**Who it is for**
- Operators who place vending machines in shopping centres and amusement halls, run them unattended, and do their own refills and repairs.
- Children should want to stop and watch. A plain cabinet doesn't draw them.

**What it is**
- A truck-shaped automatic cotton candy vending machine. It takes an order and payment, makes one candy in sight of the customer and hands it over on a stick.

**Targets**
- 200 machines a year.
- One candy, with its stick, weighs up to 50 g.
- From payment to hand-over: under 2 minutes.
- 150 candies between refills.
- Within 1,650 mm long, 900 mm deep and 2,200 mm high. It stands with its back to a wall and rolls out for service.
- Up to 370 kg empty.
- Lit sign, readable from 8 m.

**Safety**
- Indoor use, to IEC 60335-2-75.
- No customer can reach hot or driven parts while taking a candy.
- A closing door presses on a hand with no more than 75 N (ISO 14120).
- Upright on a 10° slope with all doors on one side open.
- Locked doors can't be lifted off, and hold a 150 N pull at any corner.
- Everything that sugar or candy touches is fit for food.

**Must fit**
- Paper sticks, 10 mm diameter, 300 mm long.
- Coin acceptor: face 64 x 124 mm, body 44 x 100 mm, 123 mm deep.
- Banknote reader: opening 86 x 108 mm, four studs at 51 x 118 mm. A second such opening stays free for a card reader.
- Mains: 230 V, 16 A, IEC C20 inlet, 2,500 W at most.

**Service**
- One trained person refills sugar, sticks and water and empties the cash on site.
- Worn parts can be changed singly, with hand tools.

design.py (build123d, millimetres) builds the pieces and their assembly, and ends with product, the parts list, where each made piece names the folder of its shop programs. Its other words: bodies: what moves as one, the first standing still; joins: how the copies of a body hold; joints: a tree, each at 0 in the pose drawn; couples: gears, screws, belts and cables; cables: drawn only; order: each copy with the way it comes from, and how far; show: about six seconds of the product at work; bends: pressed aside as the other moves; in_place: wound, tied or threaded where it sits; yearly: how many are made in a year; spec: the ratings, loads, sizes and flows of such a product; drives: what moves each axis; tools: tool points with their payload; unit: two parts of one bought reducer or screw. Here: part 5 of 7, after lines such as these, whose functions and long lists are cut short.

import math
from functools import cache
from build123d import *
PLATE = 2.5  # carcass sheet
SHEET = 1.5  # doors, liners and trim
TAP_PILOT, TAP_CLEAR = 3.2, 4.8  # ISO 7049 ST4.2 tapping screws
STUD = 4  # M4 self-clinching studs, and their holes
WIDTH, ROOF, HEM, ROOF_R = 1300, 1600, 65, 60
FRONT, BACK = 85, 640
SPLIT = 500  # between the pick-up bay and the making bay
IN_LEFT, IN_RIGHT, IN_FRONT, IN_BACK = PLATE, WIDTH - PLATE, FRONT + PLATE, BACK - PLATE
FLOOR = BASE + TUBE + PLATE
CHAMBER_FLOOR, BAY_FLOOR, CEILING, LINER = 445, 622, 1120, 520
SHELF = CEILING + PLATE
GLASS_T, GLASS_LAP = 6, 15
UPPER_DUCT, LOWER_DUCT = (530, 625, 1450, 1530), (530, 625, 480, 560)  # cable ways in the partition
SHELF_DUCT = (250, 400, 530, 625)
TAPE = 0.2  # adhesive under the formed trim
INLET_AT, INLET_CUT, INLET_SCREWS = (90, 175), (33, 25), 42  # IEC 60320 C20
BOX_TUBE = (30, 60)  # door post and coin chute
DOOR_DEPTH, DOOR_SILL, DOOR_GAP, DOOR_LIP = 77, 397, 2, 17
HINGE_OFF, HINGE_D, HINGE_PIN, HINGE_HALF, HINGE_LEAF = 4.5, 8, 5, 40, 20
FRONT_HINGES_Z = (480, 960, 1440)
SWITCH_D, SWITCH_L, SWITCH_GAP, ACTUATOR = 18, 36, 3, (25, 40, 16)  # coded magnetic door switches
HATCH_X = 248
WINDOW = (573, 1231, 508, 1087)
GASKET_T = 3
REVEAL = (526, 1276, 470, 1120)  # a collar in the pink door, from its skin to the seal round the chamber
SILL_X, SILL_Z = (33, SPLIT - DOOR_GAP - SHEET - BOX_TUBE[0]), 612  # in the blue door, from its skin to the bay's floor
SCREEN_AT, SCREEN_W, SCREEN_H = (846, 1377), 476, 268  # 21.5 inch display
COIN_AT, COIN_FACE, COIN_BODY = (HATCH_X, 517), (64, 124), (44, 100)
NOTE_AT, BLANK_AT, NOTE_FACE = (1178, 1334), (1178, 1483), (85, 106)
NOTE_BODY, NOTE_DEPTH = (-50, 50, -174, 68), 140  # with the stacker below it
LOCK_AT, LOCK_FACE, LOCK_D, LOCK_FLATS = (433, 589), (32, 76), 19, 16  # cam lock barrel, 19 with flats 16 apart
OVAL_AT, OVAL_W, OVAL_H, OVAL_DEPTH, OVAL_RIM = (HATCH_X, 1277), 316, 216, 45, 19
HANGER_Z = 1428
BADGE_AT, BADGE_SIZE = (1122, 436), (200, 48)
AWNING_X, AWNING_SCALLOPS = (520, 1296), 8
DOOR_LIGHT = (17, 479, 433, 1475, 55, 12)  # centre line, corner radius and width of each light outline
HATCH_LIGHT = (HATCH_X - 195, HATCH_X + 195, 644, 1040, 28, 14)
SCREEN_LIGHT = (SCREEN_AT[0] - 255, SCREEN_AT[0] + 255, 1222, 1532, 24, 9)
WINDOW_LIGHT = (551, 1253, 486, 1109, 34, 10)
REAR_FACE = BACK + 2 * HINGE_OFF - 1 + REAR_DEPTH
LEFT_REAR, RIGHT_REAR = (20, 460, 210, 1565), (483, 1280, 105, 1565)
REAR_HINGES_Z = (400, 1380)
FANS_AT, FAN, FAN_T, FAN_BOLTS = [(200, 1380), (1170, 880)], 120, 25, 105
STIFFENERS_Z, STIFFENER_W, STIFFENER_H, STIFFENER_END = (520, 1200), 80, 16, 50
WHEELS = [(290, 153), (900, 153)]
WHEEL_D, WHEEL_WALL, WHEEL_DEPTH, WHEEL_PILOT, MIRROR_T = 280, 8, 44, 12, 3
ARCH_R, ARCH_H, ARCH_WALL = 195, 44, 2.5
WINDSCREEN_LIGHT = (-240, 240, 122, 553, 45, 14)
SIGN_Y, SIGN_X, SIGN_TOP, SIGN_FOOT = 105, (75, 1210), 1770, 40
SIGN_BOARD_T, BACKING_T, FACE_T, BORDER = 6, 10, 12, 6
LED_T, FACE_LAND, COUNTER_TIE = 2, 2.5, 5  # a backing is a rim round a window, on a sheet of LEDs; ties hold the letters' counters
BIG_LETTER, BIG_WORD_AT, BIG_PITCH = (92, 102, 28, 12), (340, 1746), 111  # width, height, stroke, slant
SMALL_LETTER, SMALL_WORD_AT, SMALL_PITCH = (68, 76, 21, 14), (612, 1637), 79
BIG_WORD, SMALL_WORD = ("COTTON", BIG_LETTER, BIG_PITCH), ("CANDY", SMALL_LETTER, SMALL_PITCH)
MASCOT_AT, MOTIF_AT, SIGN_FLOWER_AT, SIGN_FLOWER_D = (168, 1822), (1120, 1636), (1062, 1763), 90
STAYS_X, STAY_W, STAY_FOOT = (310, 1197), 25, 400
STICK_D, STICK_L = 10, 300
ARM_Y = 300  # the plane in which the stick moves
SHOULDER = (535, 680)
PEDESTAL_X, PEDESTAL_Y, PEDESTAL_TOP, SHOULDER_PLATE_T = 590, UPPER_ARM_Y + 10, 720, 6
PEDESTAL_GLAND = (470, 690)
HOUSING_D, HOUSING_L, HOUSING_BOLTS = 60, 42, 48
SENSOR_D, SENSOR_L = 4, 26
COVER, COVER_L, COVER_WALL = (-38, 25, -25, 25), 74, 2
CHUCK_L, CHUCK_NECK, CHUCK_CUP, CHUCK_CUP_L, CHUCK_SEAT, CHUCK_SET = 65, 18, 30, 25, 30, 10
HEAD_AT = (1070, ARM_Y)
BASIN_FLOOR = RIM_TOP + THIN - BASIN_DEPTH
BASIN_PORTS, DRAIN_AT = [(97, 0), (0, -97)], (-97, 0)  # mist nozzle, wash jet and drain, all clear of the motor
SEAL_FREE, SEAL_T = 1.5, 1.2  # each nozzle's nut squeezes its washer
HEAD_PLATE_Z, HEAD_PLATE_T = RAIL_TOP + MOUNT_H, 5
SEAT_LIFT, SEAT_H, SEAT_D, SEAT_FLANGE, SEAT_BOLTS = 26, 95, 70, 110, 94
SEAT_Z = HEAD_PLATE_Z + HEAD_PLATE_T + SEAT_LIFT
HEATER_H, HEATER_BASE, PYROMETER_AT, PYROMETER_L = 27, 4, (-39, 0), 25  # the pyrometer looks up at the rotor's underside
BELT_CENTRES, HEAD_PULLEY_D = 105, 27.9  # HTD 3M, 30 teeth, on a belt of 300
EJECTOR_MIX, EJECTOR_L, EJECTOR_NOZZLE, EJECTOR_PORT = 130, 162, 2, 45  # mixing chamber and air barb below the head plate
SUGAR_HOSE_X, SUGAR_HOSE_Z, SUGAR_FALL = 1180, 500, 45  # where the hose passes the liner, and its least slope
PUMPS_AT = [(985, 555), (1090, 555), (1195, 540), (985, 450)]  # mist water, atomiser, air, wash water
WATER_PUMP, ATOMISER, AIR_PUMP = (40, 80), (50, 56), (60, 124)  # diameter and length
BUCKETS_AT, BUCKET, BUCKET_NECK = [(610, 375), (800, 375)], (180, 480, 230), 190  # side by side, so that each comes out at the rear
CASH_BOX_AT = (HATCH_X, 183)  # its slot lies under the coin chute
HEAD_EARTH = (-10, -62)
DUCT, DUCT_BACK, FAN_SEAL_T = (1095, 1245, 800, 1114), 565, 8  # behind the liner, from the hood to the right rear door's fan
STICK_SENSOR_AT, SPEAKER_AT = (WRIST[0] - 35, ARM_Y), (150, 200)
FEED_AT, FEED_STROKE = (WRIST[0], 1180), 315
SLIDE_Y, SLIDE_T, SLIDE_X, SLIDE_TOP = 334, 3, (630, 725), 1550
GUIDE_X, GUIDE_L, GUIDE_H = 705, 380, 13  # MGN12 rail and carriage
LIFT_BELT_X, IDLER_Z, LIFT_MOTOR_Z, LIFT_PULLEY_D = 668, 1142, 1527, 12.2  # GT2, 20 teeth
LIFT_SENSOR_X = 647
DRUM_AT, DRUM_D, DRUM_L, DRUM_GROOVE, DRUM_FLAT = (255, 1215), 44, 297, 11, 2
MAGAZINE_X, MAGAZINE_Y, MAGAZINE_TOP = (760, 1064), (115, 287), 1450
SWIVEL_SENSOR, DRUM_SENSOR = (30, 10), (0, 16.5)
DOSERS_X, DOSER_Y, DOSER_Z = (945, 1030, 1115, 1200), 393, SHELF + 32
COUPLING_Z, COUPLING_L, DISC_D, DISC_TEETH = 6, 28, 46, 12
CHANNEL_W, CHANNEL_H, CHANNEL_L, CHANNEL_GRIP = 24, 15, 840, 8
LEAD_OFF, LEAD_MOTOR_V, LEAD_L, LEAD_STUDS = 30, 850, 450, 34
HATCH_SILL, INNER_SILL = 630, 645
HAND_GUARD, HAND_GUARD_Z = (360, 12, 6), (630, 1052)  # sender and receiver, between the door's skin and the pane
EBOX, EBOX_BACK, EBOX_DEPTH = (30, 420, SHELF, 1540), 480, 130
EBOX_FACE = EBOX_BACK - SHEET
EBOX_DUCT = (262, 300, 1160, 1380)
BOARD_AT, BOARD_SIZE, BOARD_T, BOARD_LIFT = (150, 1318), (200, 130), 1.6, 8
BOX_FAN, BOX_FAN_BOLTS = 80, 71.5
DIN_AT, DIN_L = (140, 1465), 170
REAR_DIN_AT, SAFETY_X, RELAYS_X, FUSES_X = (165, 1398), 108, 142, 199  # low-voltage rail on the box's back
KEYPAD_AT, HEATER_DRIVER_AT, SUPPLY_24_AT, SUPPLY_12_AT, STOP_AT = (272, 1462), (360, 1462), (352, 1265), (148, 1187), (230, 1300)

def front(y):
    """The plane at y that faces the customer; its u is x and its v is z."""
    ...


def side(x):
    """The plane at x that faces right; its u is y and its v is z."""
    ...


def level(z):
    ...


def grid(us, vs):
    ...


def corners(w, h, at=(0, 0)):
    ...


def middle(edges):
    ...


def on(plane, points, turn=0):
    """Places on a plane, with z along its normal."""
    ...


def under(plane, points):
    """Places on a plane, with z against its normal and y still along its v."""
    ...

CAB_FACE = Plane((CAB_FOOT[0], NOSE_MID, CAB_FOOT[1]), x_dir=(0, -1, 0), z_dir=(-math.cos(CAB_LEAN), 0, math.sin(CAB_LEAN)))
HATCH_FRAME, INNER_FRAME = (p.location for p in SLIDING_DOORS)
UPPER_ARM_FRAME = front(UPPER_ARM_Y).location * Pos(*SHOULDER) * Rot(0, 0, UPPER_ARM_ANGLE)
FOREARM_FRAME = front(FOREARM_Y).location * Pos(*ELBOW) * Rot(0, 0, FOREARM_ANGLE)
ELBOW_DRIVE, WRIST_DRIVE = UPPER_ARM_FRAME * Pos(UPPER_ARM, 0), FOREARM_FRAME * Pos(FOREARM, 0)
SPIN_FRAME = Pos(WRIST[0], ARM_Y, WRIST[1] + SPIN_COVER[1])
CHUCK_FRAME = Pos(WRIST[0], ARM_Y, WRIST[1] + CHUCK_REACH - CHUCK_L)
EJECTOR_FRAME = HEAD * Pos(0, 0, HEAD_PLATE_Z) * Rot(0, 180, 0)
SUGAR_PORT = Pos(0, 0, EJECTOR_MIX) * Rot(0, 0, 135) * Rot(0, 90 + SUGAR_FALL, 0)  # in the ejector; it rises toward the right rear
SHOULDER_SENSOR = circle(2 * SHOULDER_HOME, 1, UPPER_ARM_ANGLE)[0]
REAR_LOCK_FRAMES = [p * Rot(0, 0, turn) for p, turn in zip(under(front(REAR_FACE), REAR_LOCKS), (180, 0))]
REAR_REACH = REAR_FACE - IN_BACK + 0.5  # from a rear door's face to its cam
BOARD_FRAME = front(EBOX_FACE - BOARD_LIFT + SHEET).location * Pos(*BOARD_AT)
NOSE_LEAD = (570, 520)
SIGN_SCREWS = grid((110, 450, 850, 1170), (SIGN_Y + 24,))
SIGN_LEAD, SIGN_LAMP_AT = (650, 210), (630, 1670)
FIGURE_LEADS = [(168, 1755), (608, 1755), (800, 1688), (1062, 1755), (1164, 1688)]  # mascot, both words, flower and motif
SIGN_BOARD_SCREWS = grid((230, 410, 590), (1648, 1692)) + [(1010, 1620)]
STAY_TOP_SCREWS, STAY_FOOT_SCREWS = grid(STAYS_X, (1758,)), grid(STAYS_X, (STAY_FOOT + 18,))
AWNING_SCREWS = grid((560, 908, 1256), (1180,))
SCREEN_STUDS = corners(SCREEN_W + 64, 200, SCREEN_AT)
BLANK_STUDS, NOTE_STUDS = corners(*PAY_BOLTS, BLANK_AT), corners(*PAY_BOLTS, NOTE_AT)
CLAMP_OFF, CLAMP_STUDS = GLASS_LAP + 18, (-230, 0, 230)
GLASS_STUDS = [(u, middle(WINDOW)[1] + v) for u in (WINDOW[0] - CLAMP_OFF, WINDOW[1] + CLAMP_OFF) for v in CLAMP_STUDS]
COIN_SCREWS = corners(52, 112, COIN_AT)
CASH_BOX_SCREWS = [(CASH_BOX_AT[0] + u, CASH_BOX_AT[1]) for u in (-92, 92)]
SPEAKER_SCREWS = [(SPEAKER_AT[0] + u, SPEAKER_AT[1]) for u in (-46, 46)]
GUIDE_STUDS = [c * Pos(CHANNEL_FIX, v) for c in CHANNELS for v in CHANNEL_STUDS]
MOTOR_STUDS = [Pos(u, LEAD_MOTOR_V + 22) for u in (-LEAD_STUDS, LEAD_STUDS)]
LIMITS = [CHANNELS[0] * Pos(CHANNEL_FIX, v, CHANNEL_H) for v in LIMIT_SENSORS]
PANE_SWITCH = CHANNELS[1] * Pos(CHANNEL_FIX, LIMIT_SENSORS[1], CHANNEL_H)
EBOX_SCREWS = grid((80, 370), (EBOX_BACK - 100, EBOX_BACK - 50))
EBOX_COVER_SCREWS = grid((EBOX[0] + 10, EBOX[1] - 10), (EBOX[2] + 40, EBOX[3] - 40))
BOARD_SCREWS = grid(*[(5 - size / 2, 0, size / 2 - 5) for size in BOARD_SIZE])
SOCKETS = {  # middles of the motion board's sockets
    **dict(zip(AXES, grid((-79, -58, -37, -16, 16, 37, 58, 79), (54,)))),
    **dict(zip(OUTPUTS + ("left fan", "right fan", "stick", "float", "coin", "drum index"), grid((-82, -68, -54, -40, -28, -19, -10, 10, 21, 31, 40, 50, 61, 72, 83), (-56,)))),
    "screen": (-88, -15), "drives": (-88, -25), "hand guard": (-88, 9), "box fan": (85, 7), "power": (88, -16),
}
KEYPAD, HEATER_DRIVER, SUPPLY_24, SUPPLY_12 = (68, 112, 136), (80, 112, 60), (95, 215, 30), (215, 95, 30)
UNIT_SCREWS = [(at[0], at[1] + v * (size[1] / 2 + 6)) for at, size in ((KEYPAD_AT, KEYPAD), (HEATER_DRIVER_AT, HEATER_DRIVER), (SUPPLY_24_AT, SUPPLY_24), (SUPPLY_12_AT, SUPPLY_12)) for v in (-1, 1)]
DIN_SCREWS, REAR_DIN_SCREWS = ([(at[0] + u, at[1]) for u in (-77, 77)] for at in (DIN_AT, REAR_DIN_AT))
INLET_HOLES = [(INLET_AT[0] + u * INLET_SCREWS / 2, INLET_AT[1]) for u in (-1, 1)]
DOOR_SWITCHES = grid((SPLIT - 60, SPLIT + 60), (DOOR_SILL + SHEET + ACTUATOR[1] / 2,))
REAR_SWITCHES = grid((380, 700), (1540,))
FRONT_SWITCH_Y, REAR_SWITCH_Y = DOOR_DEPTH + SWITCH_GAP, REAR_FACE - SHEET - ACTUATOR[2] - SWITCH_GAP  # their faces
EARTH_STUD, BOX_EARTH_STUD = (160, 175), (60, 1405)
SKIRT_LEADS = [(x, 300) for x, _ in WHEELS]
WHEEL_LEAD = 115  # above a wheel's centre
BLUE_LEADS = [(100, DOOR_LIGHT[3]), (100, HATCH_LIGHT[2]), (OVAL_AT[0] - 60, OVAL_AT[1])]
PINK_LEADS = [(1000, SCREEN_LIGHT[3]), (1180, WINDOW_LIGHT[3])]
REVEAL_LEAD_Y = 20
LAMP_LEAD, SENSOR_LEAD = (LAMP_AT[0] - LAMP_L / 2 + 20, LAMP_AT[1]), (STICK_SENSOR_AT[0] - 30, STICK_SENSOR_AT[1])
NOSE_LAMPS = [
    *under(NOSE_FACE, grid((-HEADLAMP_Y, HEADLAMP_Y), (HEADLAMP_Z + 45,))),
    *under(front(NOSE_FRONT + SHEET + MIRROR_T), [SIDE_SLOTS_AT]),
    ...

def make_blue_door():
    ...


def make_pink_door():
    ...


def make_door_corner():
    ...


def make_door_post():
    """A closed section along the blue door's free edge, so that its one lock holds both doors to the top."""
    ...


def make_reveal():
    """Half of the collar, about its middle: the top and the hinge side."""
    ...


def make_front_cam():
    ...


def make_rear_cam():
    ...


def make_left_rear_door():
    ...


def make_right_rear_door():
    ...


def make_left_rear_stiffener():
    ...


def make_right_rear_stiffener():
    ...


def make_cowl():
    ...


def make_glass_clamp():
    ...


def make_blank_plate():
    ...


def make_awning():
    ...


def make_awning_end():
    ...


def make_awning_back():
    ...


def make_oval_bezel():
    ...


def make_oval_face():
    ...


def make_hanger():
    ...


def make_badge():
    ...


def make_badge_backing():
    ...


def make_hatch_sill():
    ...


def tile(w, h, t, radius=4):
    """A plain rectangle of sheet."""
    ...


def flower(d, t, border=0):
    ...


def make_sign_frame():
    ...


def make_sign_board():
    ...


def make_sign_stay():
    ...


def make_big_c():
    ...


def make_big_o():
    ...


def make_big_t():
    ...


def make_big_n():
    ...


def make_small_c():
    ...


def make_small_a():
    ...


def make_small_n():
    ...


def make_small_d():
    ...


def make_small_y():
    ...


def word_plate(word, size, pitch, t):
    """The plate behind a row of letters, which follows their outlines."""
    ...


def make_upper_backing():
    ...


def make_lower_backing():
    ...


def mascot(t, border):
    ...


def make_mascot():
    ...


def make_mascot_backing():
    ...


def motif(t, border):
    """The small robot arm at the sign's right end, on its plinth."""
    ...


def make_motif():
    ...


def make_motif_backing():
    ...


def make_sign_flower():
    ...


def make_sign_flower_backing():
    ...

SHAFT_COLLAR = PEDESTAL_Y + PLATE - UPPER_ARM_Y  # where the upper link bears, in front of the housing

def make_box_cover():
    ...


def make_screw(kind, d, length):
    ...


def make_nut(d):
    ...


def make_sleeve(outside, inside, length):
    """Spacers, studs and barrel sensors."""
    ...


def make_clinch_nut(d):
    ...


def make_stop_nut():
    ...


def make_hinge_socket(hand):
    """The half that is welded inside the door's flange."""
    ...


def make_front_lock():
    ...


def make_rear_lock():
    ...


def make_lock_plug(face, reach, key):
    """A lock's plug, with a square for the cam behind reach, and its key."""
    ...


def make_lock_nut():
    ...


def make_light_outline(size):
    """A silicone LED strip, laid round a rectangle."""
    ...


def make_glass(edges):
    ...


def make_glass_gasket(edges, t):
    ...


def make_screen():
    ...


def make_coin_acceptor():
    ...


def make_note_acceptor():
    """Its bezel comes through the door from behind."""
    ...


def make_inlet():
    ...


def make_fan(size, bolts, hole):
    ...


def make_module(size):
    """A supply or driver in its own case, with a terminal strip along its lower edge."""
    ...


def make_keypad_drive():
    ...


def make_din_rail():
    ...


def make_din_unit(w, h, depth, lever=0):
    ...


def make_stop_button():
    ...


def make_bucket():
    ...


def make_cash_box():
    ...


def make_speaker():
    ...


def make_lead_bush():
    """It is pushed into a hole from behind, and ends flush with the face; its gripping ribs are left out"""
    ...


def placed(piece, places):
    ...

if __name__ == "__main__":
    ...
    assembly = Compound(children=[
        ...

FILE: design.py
        *placed(make_screw("button", 3, 6), [BOARD_FRAME * p for p in on(level(BOARD_T), BOARD_SCREWS)]),  # Board screw
        front(EBOX_FACE).location * Pos(*KEYPAD_AT) * make_keypad_drive(),  # Head drive-1
        front(EBOX_FACE).location * Pos(*HEATER_DRIVER_AT) * make_module(HEATER_DRIVER),  # Heater driver-1
        front(EBOX_FACE).location * Pos(*SUPPLY_24_AT) * make_module(SUPPLY_24),  # Drive supply-1
        front(EBOX_FACE).location * Pos(*SUPPLY_12_AT) * make_module(SUPPLY_12),  # Light supply-1
        *placed(make_din_rail(), on(front(EBOX_FACE), [DIN_AT]) + under(front(EBOX_BACK), [REAR_DIN_AT])),  # DIN rail
        *placed(make_screw("tapping", 4.2, 9.5), on(front(EBOX_FACE - 2), UNIT_SCREWS)),  # Box screw
        *placed(make_screw("tapping", 4.2, 9.5), on(front(EBOX_FACE - 1), DIN_SCREWS) + under(front(EBOX_BACK + 1), REAR_DIN_SCREWS)),  # Box screw
        front(EBOX_FACE).location * Pos(*DIN_AT) * Pos(-45, 0) * make_din_unit(36, 82, 120, 14),  # Breaker-1
        front(EBOX_FACE).location * Pos(*DIN_AT) * make_din_unit(36, 82, 66),  # Contactor-1
        front(EBOX_FACE).location * Pos(*DIN_AT) * Pos(45, 0) * make_din_unit(42, 60, 46),  # Terminal block-1
        under(front(EBOX_BACK), [(SAFETY_X, REAR_DIN_AT[1])])[0] * make_din_unit(22.5, 90, 100),  # Safety relay-1
        under(front(EBOX_BACK), [(RELAYS_X, REAR_DIN_AT[1])])[0] * make_din_unit(36, 90, 60),  # Relay module-1
        under(front(EBOX_BACK), [(FUSES_X, REAR_DIN_AT[1])])[0] * make_din_unit(66, 90, 60),  # Fuse block-1
        *placed(make_screw("tapping", 4.2, 9.5), under(level(CEILING), EBOX_SCREWS)),  # Box screw
        Pos() * make_box_cover(),  # Box cover-1
        front(EBOX_BACK - EBOX_DEPTH - SHEET).location * Pos(*STOP_AT) * make_stop_button(),  # Stop button-1
        front(EBOX_BACK - EBOX_DEPTH - SHEET).location * Pos(*STOP_AT, -SHEET - 6) * make_stop_nut(),  # Stop button nut-1
        under(front(EBOX_BACK - EBOX_DEPTH), [HEATER_DRIVER_AT])[0] * make_fan(BOX_FAN, BOX_FAN_BOLTS, TAP_PILOT),  # Box fan-1
        *placed(make_screw("tapping", 4.2, 13), on(front(EBOX_BACK - EBOX_DEPTH - SHEET), corners(BOX_FAN_BOLTS, BOX_FAN_BOLTS, HEATER_DRIVER_AT))),  # Box fan screw
        *placed(make_screw("tapping", 4.2, 9.5), on(front(EBOX_BACK - EBOX_DEPTH - SHEET), EBOX_COVER_SCREWS)),  # Box screw
        Pos(*SPEAKER_AT, SHELF) * make_speaker(),  # Speaker-1
        *placed(make_screw("button", 4, 8), on(level(SHELF + 2), SPEAKER_SCREWS)),  # Speaker screw
        under(front(BACK), [INLET_AT])[0] * make_inlet(),  # Mains inlet-1
        *placed(make_screw("button", 3, 8), under(front(BACK + 3), INLET_HOLES)),  # Inlet screw
        Pos(*CASH_BOX_AT, FLOOR) * make_cash_box(),  # Cash box-1
        *placed(make_screw("button", 4, 8), on(level(FLOOR + 2), CASH_BOX_SCREWS)),  # Floor screw
        Pos(*BUCKETS_AT[0], FLOOR) * make_bucket(),  # Clean water tank-1
        Pos(*BUCKETS_AT[1], FLOOR) * make_bucket(),  # Waste water tank-1
        CHUCK_FRAME * Pos(0, 0, CHUCK_SEAT) * make_sleeve(STICK_D, 0, STICK_L),  # Paper stick-1
        Pos() * make_pink_door(),  # Pink door-1
        front(DOOR_DEPTH).location * Pos(WIDTH - ROOF_R, ROOF - ROOF_R) * make_door_corner(),  # Pink corner-1
        *placed(make_reveal(), [Pos(middle(REVEAL)[0], 0, middle(REVEAL)[1]) * Rot(0, turn, 0) for turn in (0, 180)]),  # Reveal
        *placed(make_hinge_socket(-1), [Pos(WIDTH - HINGE_OFF, FRONT - HINGE_OFF, z) for z in FRONT_HINGES_Z]),  # Pink door socket
        *placed(make_sleeve(STUD, 0, 10), under(front(0), SCREEN_STUDS + NOTE_STUDS + BLANK_STUDS + GLASS_STUDS)),  # Pink door stud
        *placed(make_lead_bush(), under(front(SHEET), PINK_LEADS) + [Pos(PINK_LEADS[1][0], REVEAL_LEAD_Y, REVEAL[3])]),  # Lead bush
        front(SHEET + GASKET_T).location * Pos(*middle(WINDOW)) * make_glass_gasket(WINDOW, GASKET_T),  # Glass gasket-1
        front(SHEET + GASKET_T + GLASS_T).location * Pos(*middle(WINDOW)) * make_glass(WINDOW),  # Front glass-1
        *placed(make_glass_clamp(), [under(front(SHEET), [(u, middle(WINDOW)[1])])[0] * Rot(0, 0, turn) for u, turn in ((WINDOW[0] - CLAMP_OFF, 180), (WINDOW[1] + CLAMP_OFF, 0))]),  # Glass clamp
        front(SHEET).location * Pos(*SCREEN_AT) * make_screen(),  # Touchscreen-1
        front(2 * SHEET).location * Pos(*BLANK_AT) * make_blank_plate(),  # Blank plate-1
        *placed(make_nut(4), under(front(SHEET + 2), SCREEN_STUDS + NOTE_STUDS) + under(front(2 * SHEET), BLANK_STUDS + GLASS_STUDS)),  # Stud nut
        front(0).location * Pos(*NOTE_AT) * make_note_acceptor(),  # Note acceptor-1
        Pos() * make_awning(),  # Awning-1
        Pos() * make_awning_back(),  # Awning back-1
        *placed(make_awning_end(), [side(x).location for x in (AWNING_X[0] - SHEET, AWNING_X[1])]),  # Awning end
        *placed(make_screw("tapping", 4.2, 9.5), under(front(SHEET), AWNING_SCREWS)),  # Awning screw
        front(0).location * make_light_outline(SCREEN_LIGHT),  # Screen light-1
        front(0).location * make_light_outline(WINDOW_LIGHT),  # Window light-1
        front(0).location * Pos(*BADGE_AT) * make_badge_backing(),  # Badge backing-1
        front(-BACKING_T).location * Pos(*BADGE_AT) * make_badge(),  # Badge-1
        under(front(SHEET), [BADGE_AT])[0] * tile(30, 20, 4),  # Badge lamp-1
        Pos() * make_blue_door(),  # Blue door-1
        front(DOOR_DEPTH).location * Pos(ROOF_R, ROOF - ROOF_R) * Rot(0, 0, 90) * make_door_corner(),  # Blue corner-1
        Pos(SILL_X[1] + BOX_TUBE[0] / 2, SHEET + BOX_TUBE[1] / 2) * make_door_post(),  # Door post-1
        Pos() * make_hatch_sill(),  # Hatch sill-1
        *placed(make_lead_bush(), under(front(SHEET), BLUE_LEADS)),  # Lead bush
        *placed(make_hinge_socket(1), [Pos(HINGE_OFF, FRONT - HINGE_OFF, z) for z in FRONT_HINGES_Z]),  # Blue door socket
        *placed(make_sleeve(STUD, 0, 22), [HATCH_FRAME * p * Pos(0, 0, -SHEET) for p in GUIDE_STUDS]),  # Hatch channel stud
        *placed(make_sleeve(STUD, 0, 10), [HATCH_FRAME * p * Pos(0, 0, -SHEET) for p in MOTOR_STUDS]),  # Hatch motor stud
        front(0).location * Pos(*COIN_AT) * make_coin_acceptor(),  # Coin acceptor-1
        *placed(make_screw("tapping", 2.9, 9.5), on(front(-3), COIN_SCREWS)),  # Coin acceptor screw
        front(0).location * Pos(*LOCK_AT) * make_front_lock(),  # Door lock-1
        front(0).location * Pos(*LOCK_AT) * make_lock_plug(24, IN_FRONT + 0.5, True),  # Door lock plug-1
        front(0).location * Pos(*LOCK_AT) * Pos(0, 0, -SHEET - 3) * make_lock_nut(),  # Door lock nut-1
        front(0).location * Pos(*LOCK_AT) * Pos(0, 0, -IN_FRONT - 3.5) * make_front_cam(),  # Front cam-1
        front(0).location * Pos(*LOCK_AT) * Pos(0, 0, -IN_FRONT - 4.5) * make_sleeve(12, 4.3, 1),  # Cam washer-1
        front(0).location * Pos(*LOCK_AT) * Pos(0, 0, -IN_FRONT - 4.5) * Rot(180, 0, 0) * make_screw("button", 4, 8),  # Cam screw-1
        front(-TAPE).location * Pos(*OVAL_AT) * make_oval_bezel(),  # Oval bezel-1
        front(ARCH_WALL + MIRROR_T - OVAL_DEPTH - TAPE).location * Pos(*OVAL_AT) * make_oval_face(),  # Oval face-1
        front(0).location * Pos(*OVAL_AT) * tile(200, 90, 6),  # Oval lamp-1
        front(0).location * Pos(OVAL_AT[0], HANGER_Z) * make_hanger(),  # Hanger-1
        front(0).location * make_light_outline(DOOR_LIGHT),  # Door light-1
        front(0).location * make_light_outline(HATCH_LIGHT),  # Hatch light-1
        *placed(make_cowl(), under(front(REAR_FACE), FANS_AT)),  # Cowl
        *placed(make_fan(FAN, FAN_BOLTS, TAP_CLEAR), on(front(REAR_FACE - SHEET), FANS_AT)),  # Fan
        *placed(make_screw("tapping", 4.2, 32), on(front(REAR_FACE - SHEET - FAN_T), [p for at in FANS_AT for p in corners(FAN_BOLTS, FAN_BOLTS, at)])),  # Fan screw
        on(front(REAR_FACE - SHEET - FAN_T), FANS_AT)[1] * make_sleeve(FAN + 8, FAN - 10, FAN_SEAL_T),  # Fan seal-1
        *placed(make_rear_lock(), REAR_LOCK_FRAMES),  # Rear lock
        *placed(make_lock_plug(3, REAR_REACH, False), REAR_LOCK_FRAMES),  # Rear lock plug
        *placed(make_lock_nut(), [p * Pos(0, 0, -SHEET - 3) for p in REAR_LOCK_FRAMES]),  # Door lock nut
        *placed(make_rear_cam(), [p * Pos(0, 0, -REAR_REACH - 3) for p in REAR_LOCK_FRAMES]),  # Rear cam
        *placed(make_sleeve(12, 4.3, 1), [p * Pos(0, 0, -REAR_REACH - 4) for p in REAR_LOCK_FRAMES]),  # Cam washer
        *placed(make_screw("button", 4, 8), [p * Pos(0, 0, -REAR_REACH - 4) * Rot(180, 0, 0) for p in REAR_LOCK_FRAMES]),  # Cam screw
        Pos() * make_left_rear_door(),  # Left rear door-1
        *placed(make_hinge_socket(-1), [Pos(LEFT_REAR[0] + HINGE_OFF, BACK + HINGE_OFF, z) * Rot(0, 0, 180) for z in REAR_HINGES_Z]),  # Left rear socket
        *placed(make_left_rear_stiffener(), on(front(REAR_FACE - SHEET), grid((middle(LEFT_REAR)[0],), STIFFENERS_Z))),  # Left rear stiffener
        Pos() * make_right_rear_door(),  # Right rear door-1
        *placed(make_hinge_socket(1), [Pos(RIGHT_REAR[1] - HINGE_OFF, BACK + HINGE_OFF, z) * Rot(0, 0, 180) for z in REAR_HINGES_Z]),  # Right rear socket
        *placed(make_right_rear_stiffener(), on(front(REAR_FACE - SHEET), grid((middle(RIGHT_REAR)[0],), STIFFENERS_Z))),  # Right rear stiffener

        Pos() * make_sign_frame(),  # Sign frame-1
        *placed(make_lead_bush(), under(front(SIGN_Y + PLATE), FIGURE_LEADS)),  # Lead bush
        Pos() * make_sign_board(),  # Sign board-1
        *placed(make_screw("tapping", 2.9, 9.5), on(front(SIGN_Y), SIGN_BOARD_SCREWS)),  # Sign board screw
        under(front(SIGN_Y + PLATE + SIGN_BOARD_T), [SIGN_LAMP_AT])[0] * tile(1000, 12, 4),  # Sign lamp-1
        front(SIGN_Y).location * Pos(*BIG_WORD_AT) * word_plate(*BIG_WORD, LED_T),  # Upper light-1
        front(SIGN_Y - LED_T).location * Pos(*BIG_WORD_AT) * make_upper_backing(),  # Upper backing-1
        front(SIGN_Y).location * Pos(*SMALL_WORD_AT) * word_plate(*SMALL_WORD, LED_T),  # Lower light-1
        front(SIGN_Y - LED_T).location * Pos(*SMALL_WORD_AT) * make_lower_backing(),  # Lower backing-1
        front(SIGN_Y - BACKING_T).location * Pos(*BIG_WORD_AT) * make_big_c(),  # Big C-1
        front(SIGN_Y - BACKING_T).location * Pos(*BIG_WORD_AT) * Pos(BIG_PITCH, 0) * make_big_o(),  # Pink O-1
        front(SIGN_Y - BACKING_T).location * Pos(*BIG_WORD_AT) * Pos(2 * BIG_PITCH, 0) * make_big_t(),  # Yellow T-1
        front(SIGN_Y - BACKING_T).location * Pos(*BIG_WORD_AT) * Pos(3 * BIG_PITCH, 0) * make_big_t(),  # White T-1
        front(SIGN_Y - BACKING_T).location * Pos(*BIG_WORD_AT) * Pos(4 * BIG_PITCH, 0) * make_big_o(),  # White O-1
        front(SIGN_Y - BACKING_T).location * Pos(*BIG_WORD_AT) * Pos(5 * BIG_PITCH, 0) * make_big_n(),  # Big N-1
        front(SIGN_Y - BACKING_T).location * Pos(*SMALL_WORD_AT) * make_small_c(),  # Small C-1
        front(SIGN_Y - BACKING_T).location * Pos(*SMALL_WORD_AT) * Pos(SMALL_PITCH, 0) * make_small_a(),  # Small A-1
        front(SIGN_Y - BACKING_T).location * Pos(*SMALL_WORD_AT) * Pos(2 * SMALL_PITCH, 0) * make_small_n(),  # Small N-1
        front(SIGN_Y - BACKING_T).location * Pos(*SMALL_WORD_AT) * Pos(3 * SMALL_PITCH, 0) * make_small_d(),  # Small D-1
        front(SIGN_Y - BACKING_T).location * Pos(*SMALL_WORD_AT) * Pos(4 * SMALL_PITCH, 0) * make_small_y(),  # Small Y-1
        front(SIGN_Y).location * Pos(*MASCOT_AT) * mascot(LED_T, 4),  # Mascot light-1
        front(SIGN_Y - LED_T).location * Pos(*MASCOT_AT) * make_mascot_backing(),  # Mascot backing-1
        front(SIGN_Y - BACKING_T).location * Pos(*MASCOT_AT) * make_mascot(),  # Mascot-1
        front(SIGN_Y).location * Pos(*MOTIF_AT) * motif(LED_T, 4),  # Motif light-1
        front(SIGN_Y - LED_T).location * Pos(*MOTIF_AT) * make_motif_backing(),  # Motif backing-1
        front(SIGN_Y - BACKING_T).location * Pos(*MOTIF_AT) * make_motif(),  # Motif-1
        front(SIGN_Y).location * Pos(*SIGN_FLOWER_AT) * flower(SIGN_FLOWER_D, LED_T, 3),  # Sign flower light-1
        front(SIGN_Y - LED_T).location * Pos(*SIGN_FLOWER_AT) * make_sign_flower_backing(),  # Sign flower backing-1
        front(SIGN_Y - BACKING_T).location * Pos(*SIGN_FLOWER_AT) * make_sign_flower(),  # Sign flower-1
        *placed(make_screw("button", 4, 8), on(level(ROOF + PLATE), SIGN_SCREWS)),  # Sign screw
        *placed(make_sign_stay(), [Pos(x, 0) for x in STAYS_X]),  # Sign stay
        *placed(make_clinch_nut(4), under(front(SIGN_Y + 2 * PLATE), STAY_TOP_SCREWS)),  # Stay nut
        *placed(make_screw("button", 4, 8), on(front(SIGN_Y), STAY_TOP_SCREWS) + on(level(ROOF + PLATE), STAY_FOOT_SCREWS)),  # Sign screw
    ])


STEEL = "steel DC01"
FRAME_STEEL = "mild steel S235"
STAINLESS = "stainless steel 304"
ALU = "aluminium 6061-T6"
ACRYLIC = "acrylic"
YELLOW = "#dcc024 paint"
BLUE = "#2187bf paint"
PINK = "#d96e9c paint"
GREY = "#b4b8ba paint"
TEAL = "#14808c paint"
ORANGE = "#e08a3c paint"
BLACK = "black plastic"
OPAL = "#f4f8f0 plastic"
CYAN = "#35c4f2 plastic"
MAGENTA = "#f035d0 plastic"
ABOVE, BELOW, AHEAD, BEHIND, LEFT, RIGHT = [0, 0, 1], [0, 0, -1], [0, -1, 0], [0, 1, 0], [-1, 0, 0], [1, 0, 0]
PITCH = {3: 0.5, 4: 0.7, 5: 0.8, 6: 1, 8: 1.25}


def made(folder, material, finish, **more):
    return {"folder": folder, "material": material, "finish": finish, **more}


def bought(name, material=None, finish=None, grams=None, **more):
    return {"bought": name, **({"material": material, "finish": finish, "grams": grams} if material else {}), **more}


def thread(d, start, end, pitch=None, outside=False):
    return {"male": outside, "d": d, "pitch": pitch or PITCH[d], "from": list(start), "to": list(end)}


def tapped(d, points, z0, z1):
    return [thread(d, (*p, z0), (*p, z1)) for p in points]


def male(d, z0, z1):
    return thread(d, (0, 0, z0), (0, 0, z1), outside=True)


def cross(d, outer, inner, z):
    return thread(d, (0, outer, z), (0, inner, z))


def copies(name, last, first=1):
    return [f"{name}-{k}" for k in range(first, last + 1)]


def point(place):
    return list(place.position)


def hinge(name, parent, child, at, axis, **more):
    return {"name": name, "type": "hinge", "on": parent, "moves": child, "at": list(at), "axis": axis, **more}


def slide(name, parent, child, at, stroke):
    return {"name": name, "type": "slide", "on": parent, "moves": child, "at": list(at), "axis": ABOVE, "range": [0, stroke]}


def drive(joint, motor, shaft, rated, peak, speed):
    return {"joint": joint, "by": [motor, shaft], "rated": rated, "peak": peak, "speed": speed}


def to(x=None, y=None, z=None, on=None):
    """The next corner of a cable; what is left out stays as it was."""
    return (x, y, z), on


def cable(d, start, *turns, on="frame", finish="black rubber"):
    """A cable or hose in straight runs, with round corners."""
    spots, bodies = [Vector(*start)], [on]
    for spot, body in turns:
        spots.append(Vector(*[old if new is None else new for old, new in zip(spots[-1], spot)]))
        bodies.append(body or bodies[-1])
    legs = [b - a for a, b in zip(spots, spots[1:])]
    through = [(on, spots[0], legs[0])]
    for body, spot, before, after in zip(bodies[1:], spots[1:], legs, legs[1:]):
        reach = min(5 * d, 0.48 * before.length, 0.48 * after.length)
        through += [(body, spot - before.normalized() * reach, before), (body, spot + after.normalized() * reach, after)]
    through.append((bodies[-1], spots[-1], legs[-1]))
    return {"d": d, "finish": finish, "through": [[body, list(spot), list(way.normalized())] for body, spot, way in through]}


def chain(places, lift, on="frame"):
    """Leads from each lamp to the next."""
    return [cable(3, a.position, to(*(a * Pos(0, 0, lift)).position), to(*(b * Pos(0, 0, lift)).position), to(*b.position), on=on) for a, b in zip(places, places[1:])]


def socket(name, u=0):
    return point(BOARD_FRAME * Pos(SOCKETS[name][0] + u, SOCKETS[name][1], BOARD_T + 5))


def terminal(at, size, u=0):
    """A place on a module's terminal strip."""
    return at[0] + u, EBOX_FACE - 16, at[1] - size[1] / 2 + 8


def loom(k, d, start, duct, *turns, **more):
    """Lane k: out through the back of the electrical box, and up or down to the height duct."""
    column, row = k % 4, k // 4
    first = [to(z=start[2] - 30)] if start[2] > EBOX_DUCT[3] + 20 else []
    way = [to(y=432 - 2 * row), to(x=EBOX_DUCT[0] + 6 + 9 * column, z=EBOX_DUCT[2] + 14 + 17 * row), to(y=SHELF_DUCT[2] + 8 + 7 * row), to(z=duct + 9 * column)]
    return cable(d, start, *first, *way, *turns, **more)


def rear_loom(k, d, start, duct, *turns):
    """Lane k: from the rail on the electrical box's back, and up or down to the height duct."""
    return cable(d, start, to(z=start[2] - 30), to(y=SHELF_DUCT[2] + 8 + 7 * k), to(x=EBOX_DUCT[1] + 20), to(z=duct + 36), *turns)


def rear_terminal(x, top=False):
    return x, EBOX_BACK + 30, REAR_DIN_AT[1] + (45 if top else -45)


def to_rear_terminal(x):
    return to(x=x), to(y=EBOX_BACK + 30), to(*rear_terminal(x, top=True))


def to_motor_cover(frame, body):
    """The last corners of an arm cable: through a motor cover's nipple to the motor."""
    return to(*(frame * Pos(-6, 0, -COVER_L - 46)).position, on=body), to(*(frame * Pos(-6, 0, -68)).position)


def through_grommet(y, z):
    return to(x=PEDESTAL_X - 14), to(y=LINER + 20, z=PEDESTAL_GLAND[1] - 70), to(y=PEDESTAL_GLAND[0] + y), to(x=PEDESTAL_X - 20, z=PEDESTAL_GLAND[1] - 48), to(z=PEDESTAL_GLAND[1] + z), to(x=PEDESTAL_X + 45)


def into_door(door, x, z):
    """A hanging loop beside a front door's hinges."""
    return to(x=x), to(y=125), to(z=z - 100), to(y=58, on=door), to(z=z)


UP, OVER, DOWN, LOW = UPPER_DUCT[2] + 22, EBOX[3] + 12, LOWER_DUCT[2] + 22, 330  # heights of the looms
EARTH, HOSE = "#9cc028 plastic", "white plastic"
LIGHTS = [rear_terminal(FUSES_X + u) for u in range(-28, 29, 8)]
BREAKER, CONTACTOR, TERMINALS = (DIN_AT[0] + u for u in (-45, 0, 45))
DIN_Y, DIN_LOW, DIN_HIGH = EBOX_FACE - 30, DIN_AT[1] - 41, DIN_AT[1] + 41
WINDSCREEN_LEAD = under(CAB_FACE, [(0, WINDSCREEN_LIGHT[2])])[0]
COMPUTER = (SCREEN_AT[0] + 110, 55, SCREEN_AT[1])
HEAD_MOTOR_Y, PORT_Z, NECK_Z = HEAD_AT[1] + BELT_CENTRES, BASIN_FLOOR + SEAL_T - 24, FLOOR + BUCKET[2] + 20
CLEAN_NECK, WASTE_NECK = ((x, y + BUCKET_NECK) for x, y in BUCKETS_AT)
MIST_PORT, WASH_PORT, DRAIN_PORT, PYROMETER_PORT = ((HEAD_AT[0] + u, HEAD_AT[1] + v) for u, v in (*BASIN_PORTS, DRAIN_AT, PYROMETER_AT))
SUGAR_KNEE, SUGAR_INLET = ((EJECTOR_FRAME * SUGAR_PORT * Pos(0, 0, reach)).position for reach in (2 * (SUGAR_HOSE_X - HEAD_AT[0]), EJECTOR_PORT))
HATCH_SWITCH, INNER_SWITCH = ((door * PANE_SWITCH * Pos(0, -8, 4)).position for door in (HATCH_FRAME, INNER_FRAME))
BARBS = [[(x + u, y + 10 - length / 2, FLOOR + d + 16) for u in (-8, 8)] for (x, y), (d, length) in zip(PUMPS_AT, (WATER_PUMP, ATOMISER, AIR_PUMP, WATER_PUMP))]

# Supply rails
#   230 V 16 A: covered inlet, RCBO, terminal block, both supplies; through the contactor to the heater driver (1500 W) and the head drive (400 W).
#   24 V 14.6 A, drive supply: the motion board's 10 A fuse, sensors, fans, the rear rail and the contactor's coil; back through a pole of the contactor as the motor rail.
#   12 V 29 A, light supply (230 W used): 6 mm2 to the fuse block; from there 7.5 A and 1 mm2 to the screen with the note acceptor, and 2 to 5 A and 0.75 mm2 to each of seven strings of lights.
#   5 V 1 A, converter on the motion board: its controller and RS-485 link.
# Stop circuit, in two channels to the safety relay: stop button, the switches of all four doors, and the two pane switches side by side, so that hatch and inner door are never open together.
#   When it opens, the relay module reports it: the heater goes off, the head drive brakes the head (1.1 s) and the arm is lowered. After 1.5 s the safety relay drops the contactor,
#   whose coil also runs through the board's "contactor" output. That cuts heater, head and all motors. One mirror contact is the relay's feedback; the other shorts the dead motor
#   rail through 1 ohm, so that the steppers brake the arm, also when the mains fails, and it sinks on to its pad.
# Drivers and inputs, each on the socket of its name
#   shoulder (1.4 A), elbow, wrist, lift, inner door (1.2 A), spin, swivel (0.8 A): an A4988 each; the same plug takes the home or limit switches.
#   hatch: an A4988 set to 0.6 A, so that the pane stalls at 65 N; it goes back up when the hand guard sees a finger.
#   dosers 1 to 4, drum, water, atomiser, wash (0.4 A each): a MOSFET each; a doser's plug also takes its light barrier.
#   stick sensor, drum index, hand guard, clean tank's float switch: 24 V inputs. Coin acceptor: a pulse input; its 12 V comes with the blue door's lights. Three fans: 24 V, always on.
#   air pump (1.7 A), waste tank's float switch: relay module. Head motor with its Hall sensors: head drive. Heater with its cut-outs, and the pyrometer by which it is
#   controlled: heater driver. These three, and the screen's computer, share the RS-485 link.
# Every 200 the looms are tied to the cabinet, inside split conduit where they pass its ducts; they are drawn bare and without ties
LOOMS = [
    # Making bay, upper
    (5, socket("lift", -3), UP, to(x=LIFT_BELT_X), to(y=440), to(y=410, z=LIFT_MOTOR_Z), to(y=SLIDE_Y + SLIDE_T + 40)),
    (3, socket("lift", 5), UP, to(x=LIFT_SENSOR_X), to(y=400), to(z=FEED_AT[1]), to(y=SLIDE_Y - GUIDE_H + 1 + SENSOR_L)),
    (4, socket("swivel"), UP, to(x=FEED_AT[0]), to(y=430), to(z=FEED_AT[1] + 180), to(z=FEED_AT[1], on="stick lift"), to(y=SLIDE_Y - GUIDE_H + 28)),
    (4, socket("drum"), UP, to(x=MAGAZINE_X[1] + 105), to(y=DRUM_AT[0]), to(z=DRUM_AT[1]), to(x=MAGAZINE_X[1] + SHEET + 72)),
    *[(4, socket(f"doser {k}", -2), UP, to(x=x), to(y=DOSER_Y - 55), to(z=DOSER_Z + 17)) for k, x in enumerate(DOSERS_X, 1)],
    *[(3, socket(f"doser {k}", 3), UP, to(x=x + 5), to(y=DOSER_Y + 15), to(z=DOSER_Z + DISC_D / 2 + 11)) for k, x in enumerate(DOSERS_X, 1)],
    (3, socket("drum index"), UP, to(x=SLIDE_X[0] - 35), to(y=DRUM_AT[0]), to(z=DRUM_AT[1] + DRUM_SENSOR[1]), to(x=MAGAZINE_X[0] + 2 - SENSOR_L)),
    (3, socket("stick"), UP, to(x=SLIDE_X[0] - 25), to(y=SENSOR_LEAD[1]), to(z=SHELF + 25), to(x=SENSOR_LEAD[0]), to(z=CEILING - 22), to(x=STICK_SENSOR_AT[0] - 20), to(x=STICK_SENSOR_AT[0] - 5, z=CEILING - 6)),
    (4, socket("screen"), UP, *into_door("pink door", 1240, COMPUTER[2] + 70), to(x=COMPUTER[0])),
    (4, socket("right fan"), UP, to(x=1245), to(z=1440), to(y=BACK + 14, z=1340, on="right rear door"), to(z=FANS_AT[1][1]), to(x=FANS_AT[1][0] + FAN / 2)),
    # Pick-up bay and its door
    (5, socket("hatch", -3), OVER, to(y=200, z=EBOX[3] + 18), *into_door("blue door", 70, 1545), to(x=HATCH_X - 40), to(x=HATCH_X, y=LEAD_OFF), to(z=HATCH_SILL + LEAD_MOTOR_V + 40)),
    *[(3, socket("hatch", u), OVER, to(y=190, z=EBOX[3] + 18), *into_door("blue door", 52 + u, 1500), to(x=20), to(z=(HATCH_FRAME * p).position.Z), to(y=SHEET + CHANNEL_H + 4), to(x=(HATCH_FRAME * p).position.X - 6)) for u, p in zip((3, 7), LIMITS)],
    (4, socket("coin"), OVER, to(y=180, z=EBOX[3] + 18), *into_door("blue door", 78, 1490), to(x=28), to(z=COIN_AT[1]), to(x=COIN_AT[0] - COIN_BODY[0] / 2)),
    (5, socket("inner door", -3), OVER + 10, to(y=ARM_Y), to(x=SPLIT - LEAD_OFF), to(z=INNER_SILL + LEAD_MOTOR_V + 40)),
    *[(3, socket("inner door", u), OVER, to(y=125 + u), to(x=SPLIT - 51), to(z=(INNER_FRAME * p).position.Z), to(y=(INNER_FRAME * p).position.Y + 10), to(x=SPLIT - CHANNEL_H - 8)) for u, p in zip((3, 7), LIMITS)],
    (4, socket("left fan"), UP, to(x=70), to(z=1450), to(y=BACK + 14, z=1340, on="left rear door"), to(x=100), to(x=FANS_AT[0][0] - FAN / 2, z=FANS_AT[0][1])),
    (3, socket("hand guard"), OVER, to(y=160, z=EBOX[3] + 18), *into_door("blue door", 86, 1480), to(y=6), to(z=HAND_GUARD_Z[1] + HAND_GUARD[1] / 2)),
    # To the rear rail: 12 V, 24 V, RS-485, stop button, contactor
    (7, terminal(SUPPLY_12_AT, SUPPLY_12, 60), UP, *to_rear_terminal(FUSES_X)),
    (5, socket("power", -4), UP, *to_rear_terminal(RELAYS_X - 10)),
    (4, socket("drives", 4), UP, *to_rear_terminal(RELAYS_X + 10)),
    (4, (STOP_AT[0] - 5, EBOX_BACK - EBOX_DEPTH + 43.5, STOP_AT[1]), UP, *to_rear_terminal(SAFETY_X - 6)),
    (4, (CONTACTOR - 10, DIN_Y, DIN_LOW), UP, *to_rear_terminal(SAFETY_X)),
    # Base
    (8, (BREAKER, DIN_Y, DIN_LOW), LOW, to(x=INLET_AT[0]), to(y=560, z=INLET_AT[1] + 70), to(z=INLET_AT[1]), to(y=BACK - 24)),
    (4, socket("water"), DOWN, to(x=PUMPS_AT[0][0], y=622), to(z=FLOOR + 25), to(y=PUMPS_AT[0][1] + 40)),
    (4, socket("atomiser"), DOWN, to(x=PUMPS_AT[1][0], y=622), to(z=FLOOR + 30), to(y=PUMPS_AT[1][1] + 28)),
    (4, socket("wash"), DOWN, to(x=PUMPS_AT[3][0] - 52, y=622), to(z=FLOOR + 25), to(y=PUMPS_AT[3][1] + 20), to(x=PUMPS_AT[3][0] - WATER_PUMP[0] / 2)),
    (3, socket("float"), DOWN, to(x=BUCKETS_AT[0][0] - 50), to(z=NECK_Z + 12), to(y=BUCKETS_AT[0][1]), to(z=FLOOR + BUCKET[2])),
    # Head
    (7, (KEYPAD_AT[0], 440, KEYPAD_AT[1] - KEYPAD[1] / 2), DOWN, to(x=HEAD_AT[0]), to(z=HEAD_PLATE_Z - 70), to(y=HEAD_MOTOR_Y + 29)),
    (7, terminal(HEATER_DRIVER_AT, HEATER_DRIVER, 20), DOWN, to(x=HEAD_AT[0] - 66), to(z=CHAMBER_FLOOR - 35), to(y=HEAD_AT[1] + 25), to(x=HEAD_AT[0] - 60, z=SEAT_Z + SEAT_H - 5), to(x=HEAD_AT[0] - 46, z=SEAT_Z + SEAT_H + 10)),
    (3, terminal(HEATER_DRIVER_AT, HEATER_DRIVER, 32), DOWN, to(x=HEAD_AT[0] - 76), to(z=CHAMBER_FLOOR - 35), to(y=PYROMETER_PORT[1]), to(x=PYROMETER_PORT[0]), to(z=SEAT_Z + SEAT_H + HEATER_BASE - PYROMETER_L)),
    # Arm
    (5, socket("shoulder", -3), DOWN, to(x=SHOULDER[0]), to(z=SHOULDER[1]), to(y=PEDESTAL_Y + PLATE + HOUSING_L + 110)),
    (3, socket("shoulder", 5), DOWN, to(x=SHOULDER[0] + SHOULDER_SENSOR[0]), to(z=SHOULDER[1] + SHOULDER_SENSOR[1]), to(y=PEDESTAL_Y + PLATE - SHAFT_COLLAR + 1 + SENSOR_L)),
    (5, socket("elbow"), DOWN, *through_grommet(-4, -3), to(*(UPPER_ARM_FRAME * Pos(130, 55, -COVER_L - 46)).position, on="upper arm"), *to_motor_cover(ELBOW_DRIVE, "upper arm")),
    (5, socket("wrist"), DOWN, *through_grommet(3, -3), to(*(UPPER_ARM_FRAME * Pos(135, 62, -COVER_L - 53)).position, on="upper arm"), to(*(FOREARM_FRAME * Pos(50, 35, -COVER_L - 64)).position, on="forearm"), *to_motor_cover(WRIST_DRIVE, "forearm")),
    (4, socket("spin"), DOWN, *through_grommet(0, 4), to(*(UPPER_ARM_FRAME * Pos(135, 69, -COVER_L - 40)).position, on="upper arm"), to(*(FOREARM_FRAME * Pos(50, 45, -70)).position, on="forearm"),
     to(*(SPIN_FRAME * Pos(-58, 6, -35)).position, on="wrist"), to(*(SPIN_FRAME * Pos(-10, 6, -35)).position), to(*(SPIN_FRAME * Pos(-10, 6, -28)).position)),
]
REAR_LOOMS = [
    # A fuse each: chamber, sign, screen, pink door, blue door, nose, both skirts
    (4, LIGHTS[0], UP, to(x=LAMP_LEAD[0]), to(y=LAMP_LEAD[1]), to(z=CEILING)),
    (4, LIGHTS[1], UP, to(x=SIGN_LEAD[0] - 60), to(y=SIGN_LEAD[1]), to(x=SIGN_LEAD[0]), to(z=SIGN_LAMP_AT[1]), to(y=SIGN_Y + PLATE + 9)),
    (5, LIGHTS[2], UP, *into_door("pink door", 1234, COMPUTER[2] + 60), to(x=COMPUTER[0])),
    (4, LIGHTS[3], UP, *into_door("pink door", 1248, PINK_LEADS[0][1]), to(x=PINK_LEADS[0][0]), to(y=0)),
    (4, LIGHTS[4], OVER, to(y=170, z=EBOX[3] + 18), *into_door("blue door", BLUE_LEADS[0][0], BLUE_LEADS[0][1]), to(y=0)),
    (4, LIGHTS[5], DOWN, to(x=80), to(40, *NOSE_LEAD), to(x=-40), to(*(NOSE_LAMPS[0] * Pos(0, 0, 30)).position), to(*(NOSE_LAMPS[0] * Pos(0, 0, 4)).position)),
    (4, LIGHTS[6], LOW, to(y=130), to(x=SKIRT_LEADS[0][0], z=SKIRT_LEADS[0][1]), to(y=50), to(y=25, z=WHEELS[0][1] + WHEEL_LEAD), to(y=-12), to(z=WHEELS[0][1] + WHEEL_D / 2 - WHEEL_WALL - 3)),
    (4, LIGHTS[7], DOWN, to(x=SKIRT_LEADS[1][0]), to(z=SKIRT_LEADS[1][1]), to(y=50), to(y=25, z=WHEELS[1][1] + WHEEL_LEAD), to(y=-12), to(z=WHEELS[1][1] + WHEEL_D / 2 - WHEEL_WALL - 3)),
    # Safety relay: rear doors, front doors, hatch
    (4, rear_terminal(SAFETY_X - 6), UP, to(x=REAR_SWITCHES[1][0]), to(y=570), to(z=REAR_SWITCHES[1][1]), to(y=REAR_SWITCH_Y - SWITCH_L)),
    (4, rear_terminal(SAFETY_X), LOW, to(x=DOOR_SWITCHES[0][0]), to(y=170), to(y=145, z=DOOR_SWITCHES[0][1]), to(y=FRONT_SWITCH_Y + SWITCH_L)),
    (4, rear_terminal(SAFETY_X + 6), OVER, to(y=150, z=EBOX[3] + 18), *into_door("blue door", 110, 1556), to(x=HATCH_SWITCH.X), to(y=30), to(z=HATCH_SWITCH.Z + 40), to(*HATCH_SWITCH)),
    # Relay module: air pump, waste tank
    (5, rear_terminal(RELAYS_X - 8), DOWN, to(x=PUMPS_AT[2][0], y=622), to(z=FLOOR + 35), to(y=PUMPS_AT[2][1] + AIR_PUMP[1] / 2)),
    (3, rear_terminal(RELAYS_X + 8), DOWN, to(x=BUCKETS_AT[1][0] - 50, y=610), to(z=NECK_Z + 12), to(y=BUCKETS_AT[1][1]), to(z=FLOOR + BUCKET[2])),
]
CABLES = [
    *[loom(k, *lane) for k, lane in enumerate(LOOMS)],
    *[rear_loom(k, *lane) for k, lane in enumerate(REAR_LOOMS)],
    cable(4, rear_terminal(RELAYS_X, top=True), to(z=REAR_DIN_AT[1] + 70), to(x=SAFETY_X + 6), to(*rear_terminal(SAFETY_X + 6, top=True))),
    # Inside the electrical box
    cable(6, (BREAKER, DIN_Y, DIN_HIGH), to(z=DIN_HIGH + 22), to(x=TERMINALS), to(z=DIN_HIGH - 11)),
    cable(5, (BREAKER + 9, DIN_Y + 8, DIN_HIGH), to(z=DIN_HIGH + 16), to(x=CONTACTOR), to(z=DIN_HIGH)),
    cable(6, (TERMINALS - 12, DIN_Y, DIN_LOW + 11), to(z=DIN_LOW - 25), to(y=395), to(x=SUPPLY_12_AT[0] - 60, z=terminal(SUPPLY_12_AT, SUPPLY_12)[2]), to(*terminal(SUPPLY_12_AT, SUPPLY_12, -60))),
    cable(6, (TERMINALS + 12, DIN_Y, DIN_LOW + 11), to(z=DIN_LOW - 25), to(y=402), to(x=SUPPLY_24_AT[0] + 30), to(z=SUPPLY_24_AT[1] - SUPPLY_24[1] / 2 + 8), to(*terminal(SUPPLY_24_AT, SUPPLY_24, 30))),
    cable(6, (CONTACTOR, DIN_Y, DIN_LOW), to(z=DIN_LOW - 42), to(x=KEYPAD_AT[0] - 20), to(z=KEYPAD_AT[1] - KEYPAD[1] / 2)),
    cable(6, (CONTACTOR + 8, DIN_Y - 10, DIN_LOW), to(z=DIN_LOW - 50), to(x=HEATER_DRIVER_AT[0] - 20), to(z=HEATER_DRIVER_AT[1] - HEATER_DRIVER[1] / 2 + 8), to(*terminal(HEATER_DRIVER_AT, HEATER_DRIVER, -20))),
    cable(6, terminal(SUPPLY_24_AT, SUPPLY_24, -25), to(y=438), to(x=socket("power")[0], z=socket("power")[2] - 5), to(y=socket("power")[1])),
    cable(6, (CONTACTOR + 13, DIN_Y + 8, DIN_LOW), to(z=DIN_LOW - 30), to(y=436), to(x=socket("power")[0], z=socket("power")[2] + 5), to(y=socket("power")[1])),
    cable(4, socket("contactor"), to(y=420), to(x=CONTACTOR - 14, z=DIN_LOW - 40), to(y=DIN_Y), to(z=DIN_LOW)),
    cable(4, socket("drives"), to(y=440), to(z=KEYPAD_AT[1] - 90), to(x=KEYPAD_AT[0] + 18), to(z=KEYPAD_AT[1] - KEYPAD[1] / 2)),
    cable(4, (KEYPAD_AT[0] + 26, 440, KEYPAD_AT[1] - KEYPAD[1] / 2), to(z=KEYPAD_AT[1] - 80), to(x=HEATER_DRIVER_AT[0]), to(z=HEATER_DRIVER_AT[1] - HEATER_DRIVER[1] / 2 + 8), to(*terminal(HEATER_DRIVER_AT, HEATER_DRIVER))),
    cable(3, socket("box fan"), to(y=400), to(x=HEATER_DRIVER_AT[0] - 38), to(z=HEATER_DRIVER_AT[1] - 20), to(y=EBOX_BACK - EBOX_DEPTH + FAN_T)),
    # Earth; the head stands on rubber, and has its own
    loom(len(LOOMS), 3, (TERMINALS - 6, DIN_Y + 10, DIN_LOW + 11), DOWN, to(x=HEAD_AT[0] + 80), to(z=CHAMBER_FLOOR - 35), to(y=HEAD_AT[1] + HEAD_EARTH[1]),
         to(x=HEAD_AT[0] + 35, z=HEAD_PLATE_Z + HEAD_PLATE_T + 2.5), to(x=HEAD_AT[0] + HEAD_EARTH[0] + 18), finish=EARTH),
    cable(3, (TERMINALS, DIN_Y + 10, DIN_LOW + 11), to(z=BOX_EARTH_STUD[1]), to(x=BOX_EARTH_STUD[0] + 50, y=EBOX_FACE - 2.5), to(x=BOX_EARTH_STUD[0] + 18), finish=EARTH),
    cable(3, (INLET_AT[0] + 7, BACK - 24, INLET_AT[1]), to(y=BACK - 70), to(x=EARTH_STUD[0] + 50), to(y=IN_BACK - 2.5), to(x=EARTH_STUD[0] + 18), finish=EARTH),
    # On the stick lift, doors, nose and skirts
    cable(3, (FEED_AT[0] + 8, SLIDE_Y - GUIDE_H + 28, FEED_AT[1]), to(y=SLIDE_Y + 35), to(x=FEED_AT[0] + SWIVEL_SENSOR[0], z=FEED_AT[1] + SWIVEL_SENSOR[1]), to(y=SLIDE_Y - 2 * GUIDE_H + SENSOR_L), on="stick lift"),
    cable(3, (BLUE_LEADS[0][0], 0, BLUE_LEADS[0][1]), to(y=40), to(x=12), to(z=COIN_AT[1] + 20), to(x=COIN_AT[0] - COIN_BODY[0] / 2), on="blue door"),
    cable(3, (78, 6, HAND_GUARD_Z[1] + HAND_GUARD[1] / 2), to(z=1490), to(x=26), to(z=SILL_Z + 4), to(x=90), to(z=HAND_GUARD_Z[0] - HAND_GUARD[1] / 2), on="blue door"),
    cable(4, (*COMPUTER[:2], COMPUTER[2] - 43), to(x=NOTE_AT[0] + NOTE_BODY[0]), on="pink door"),
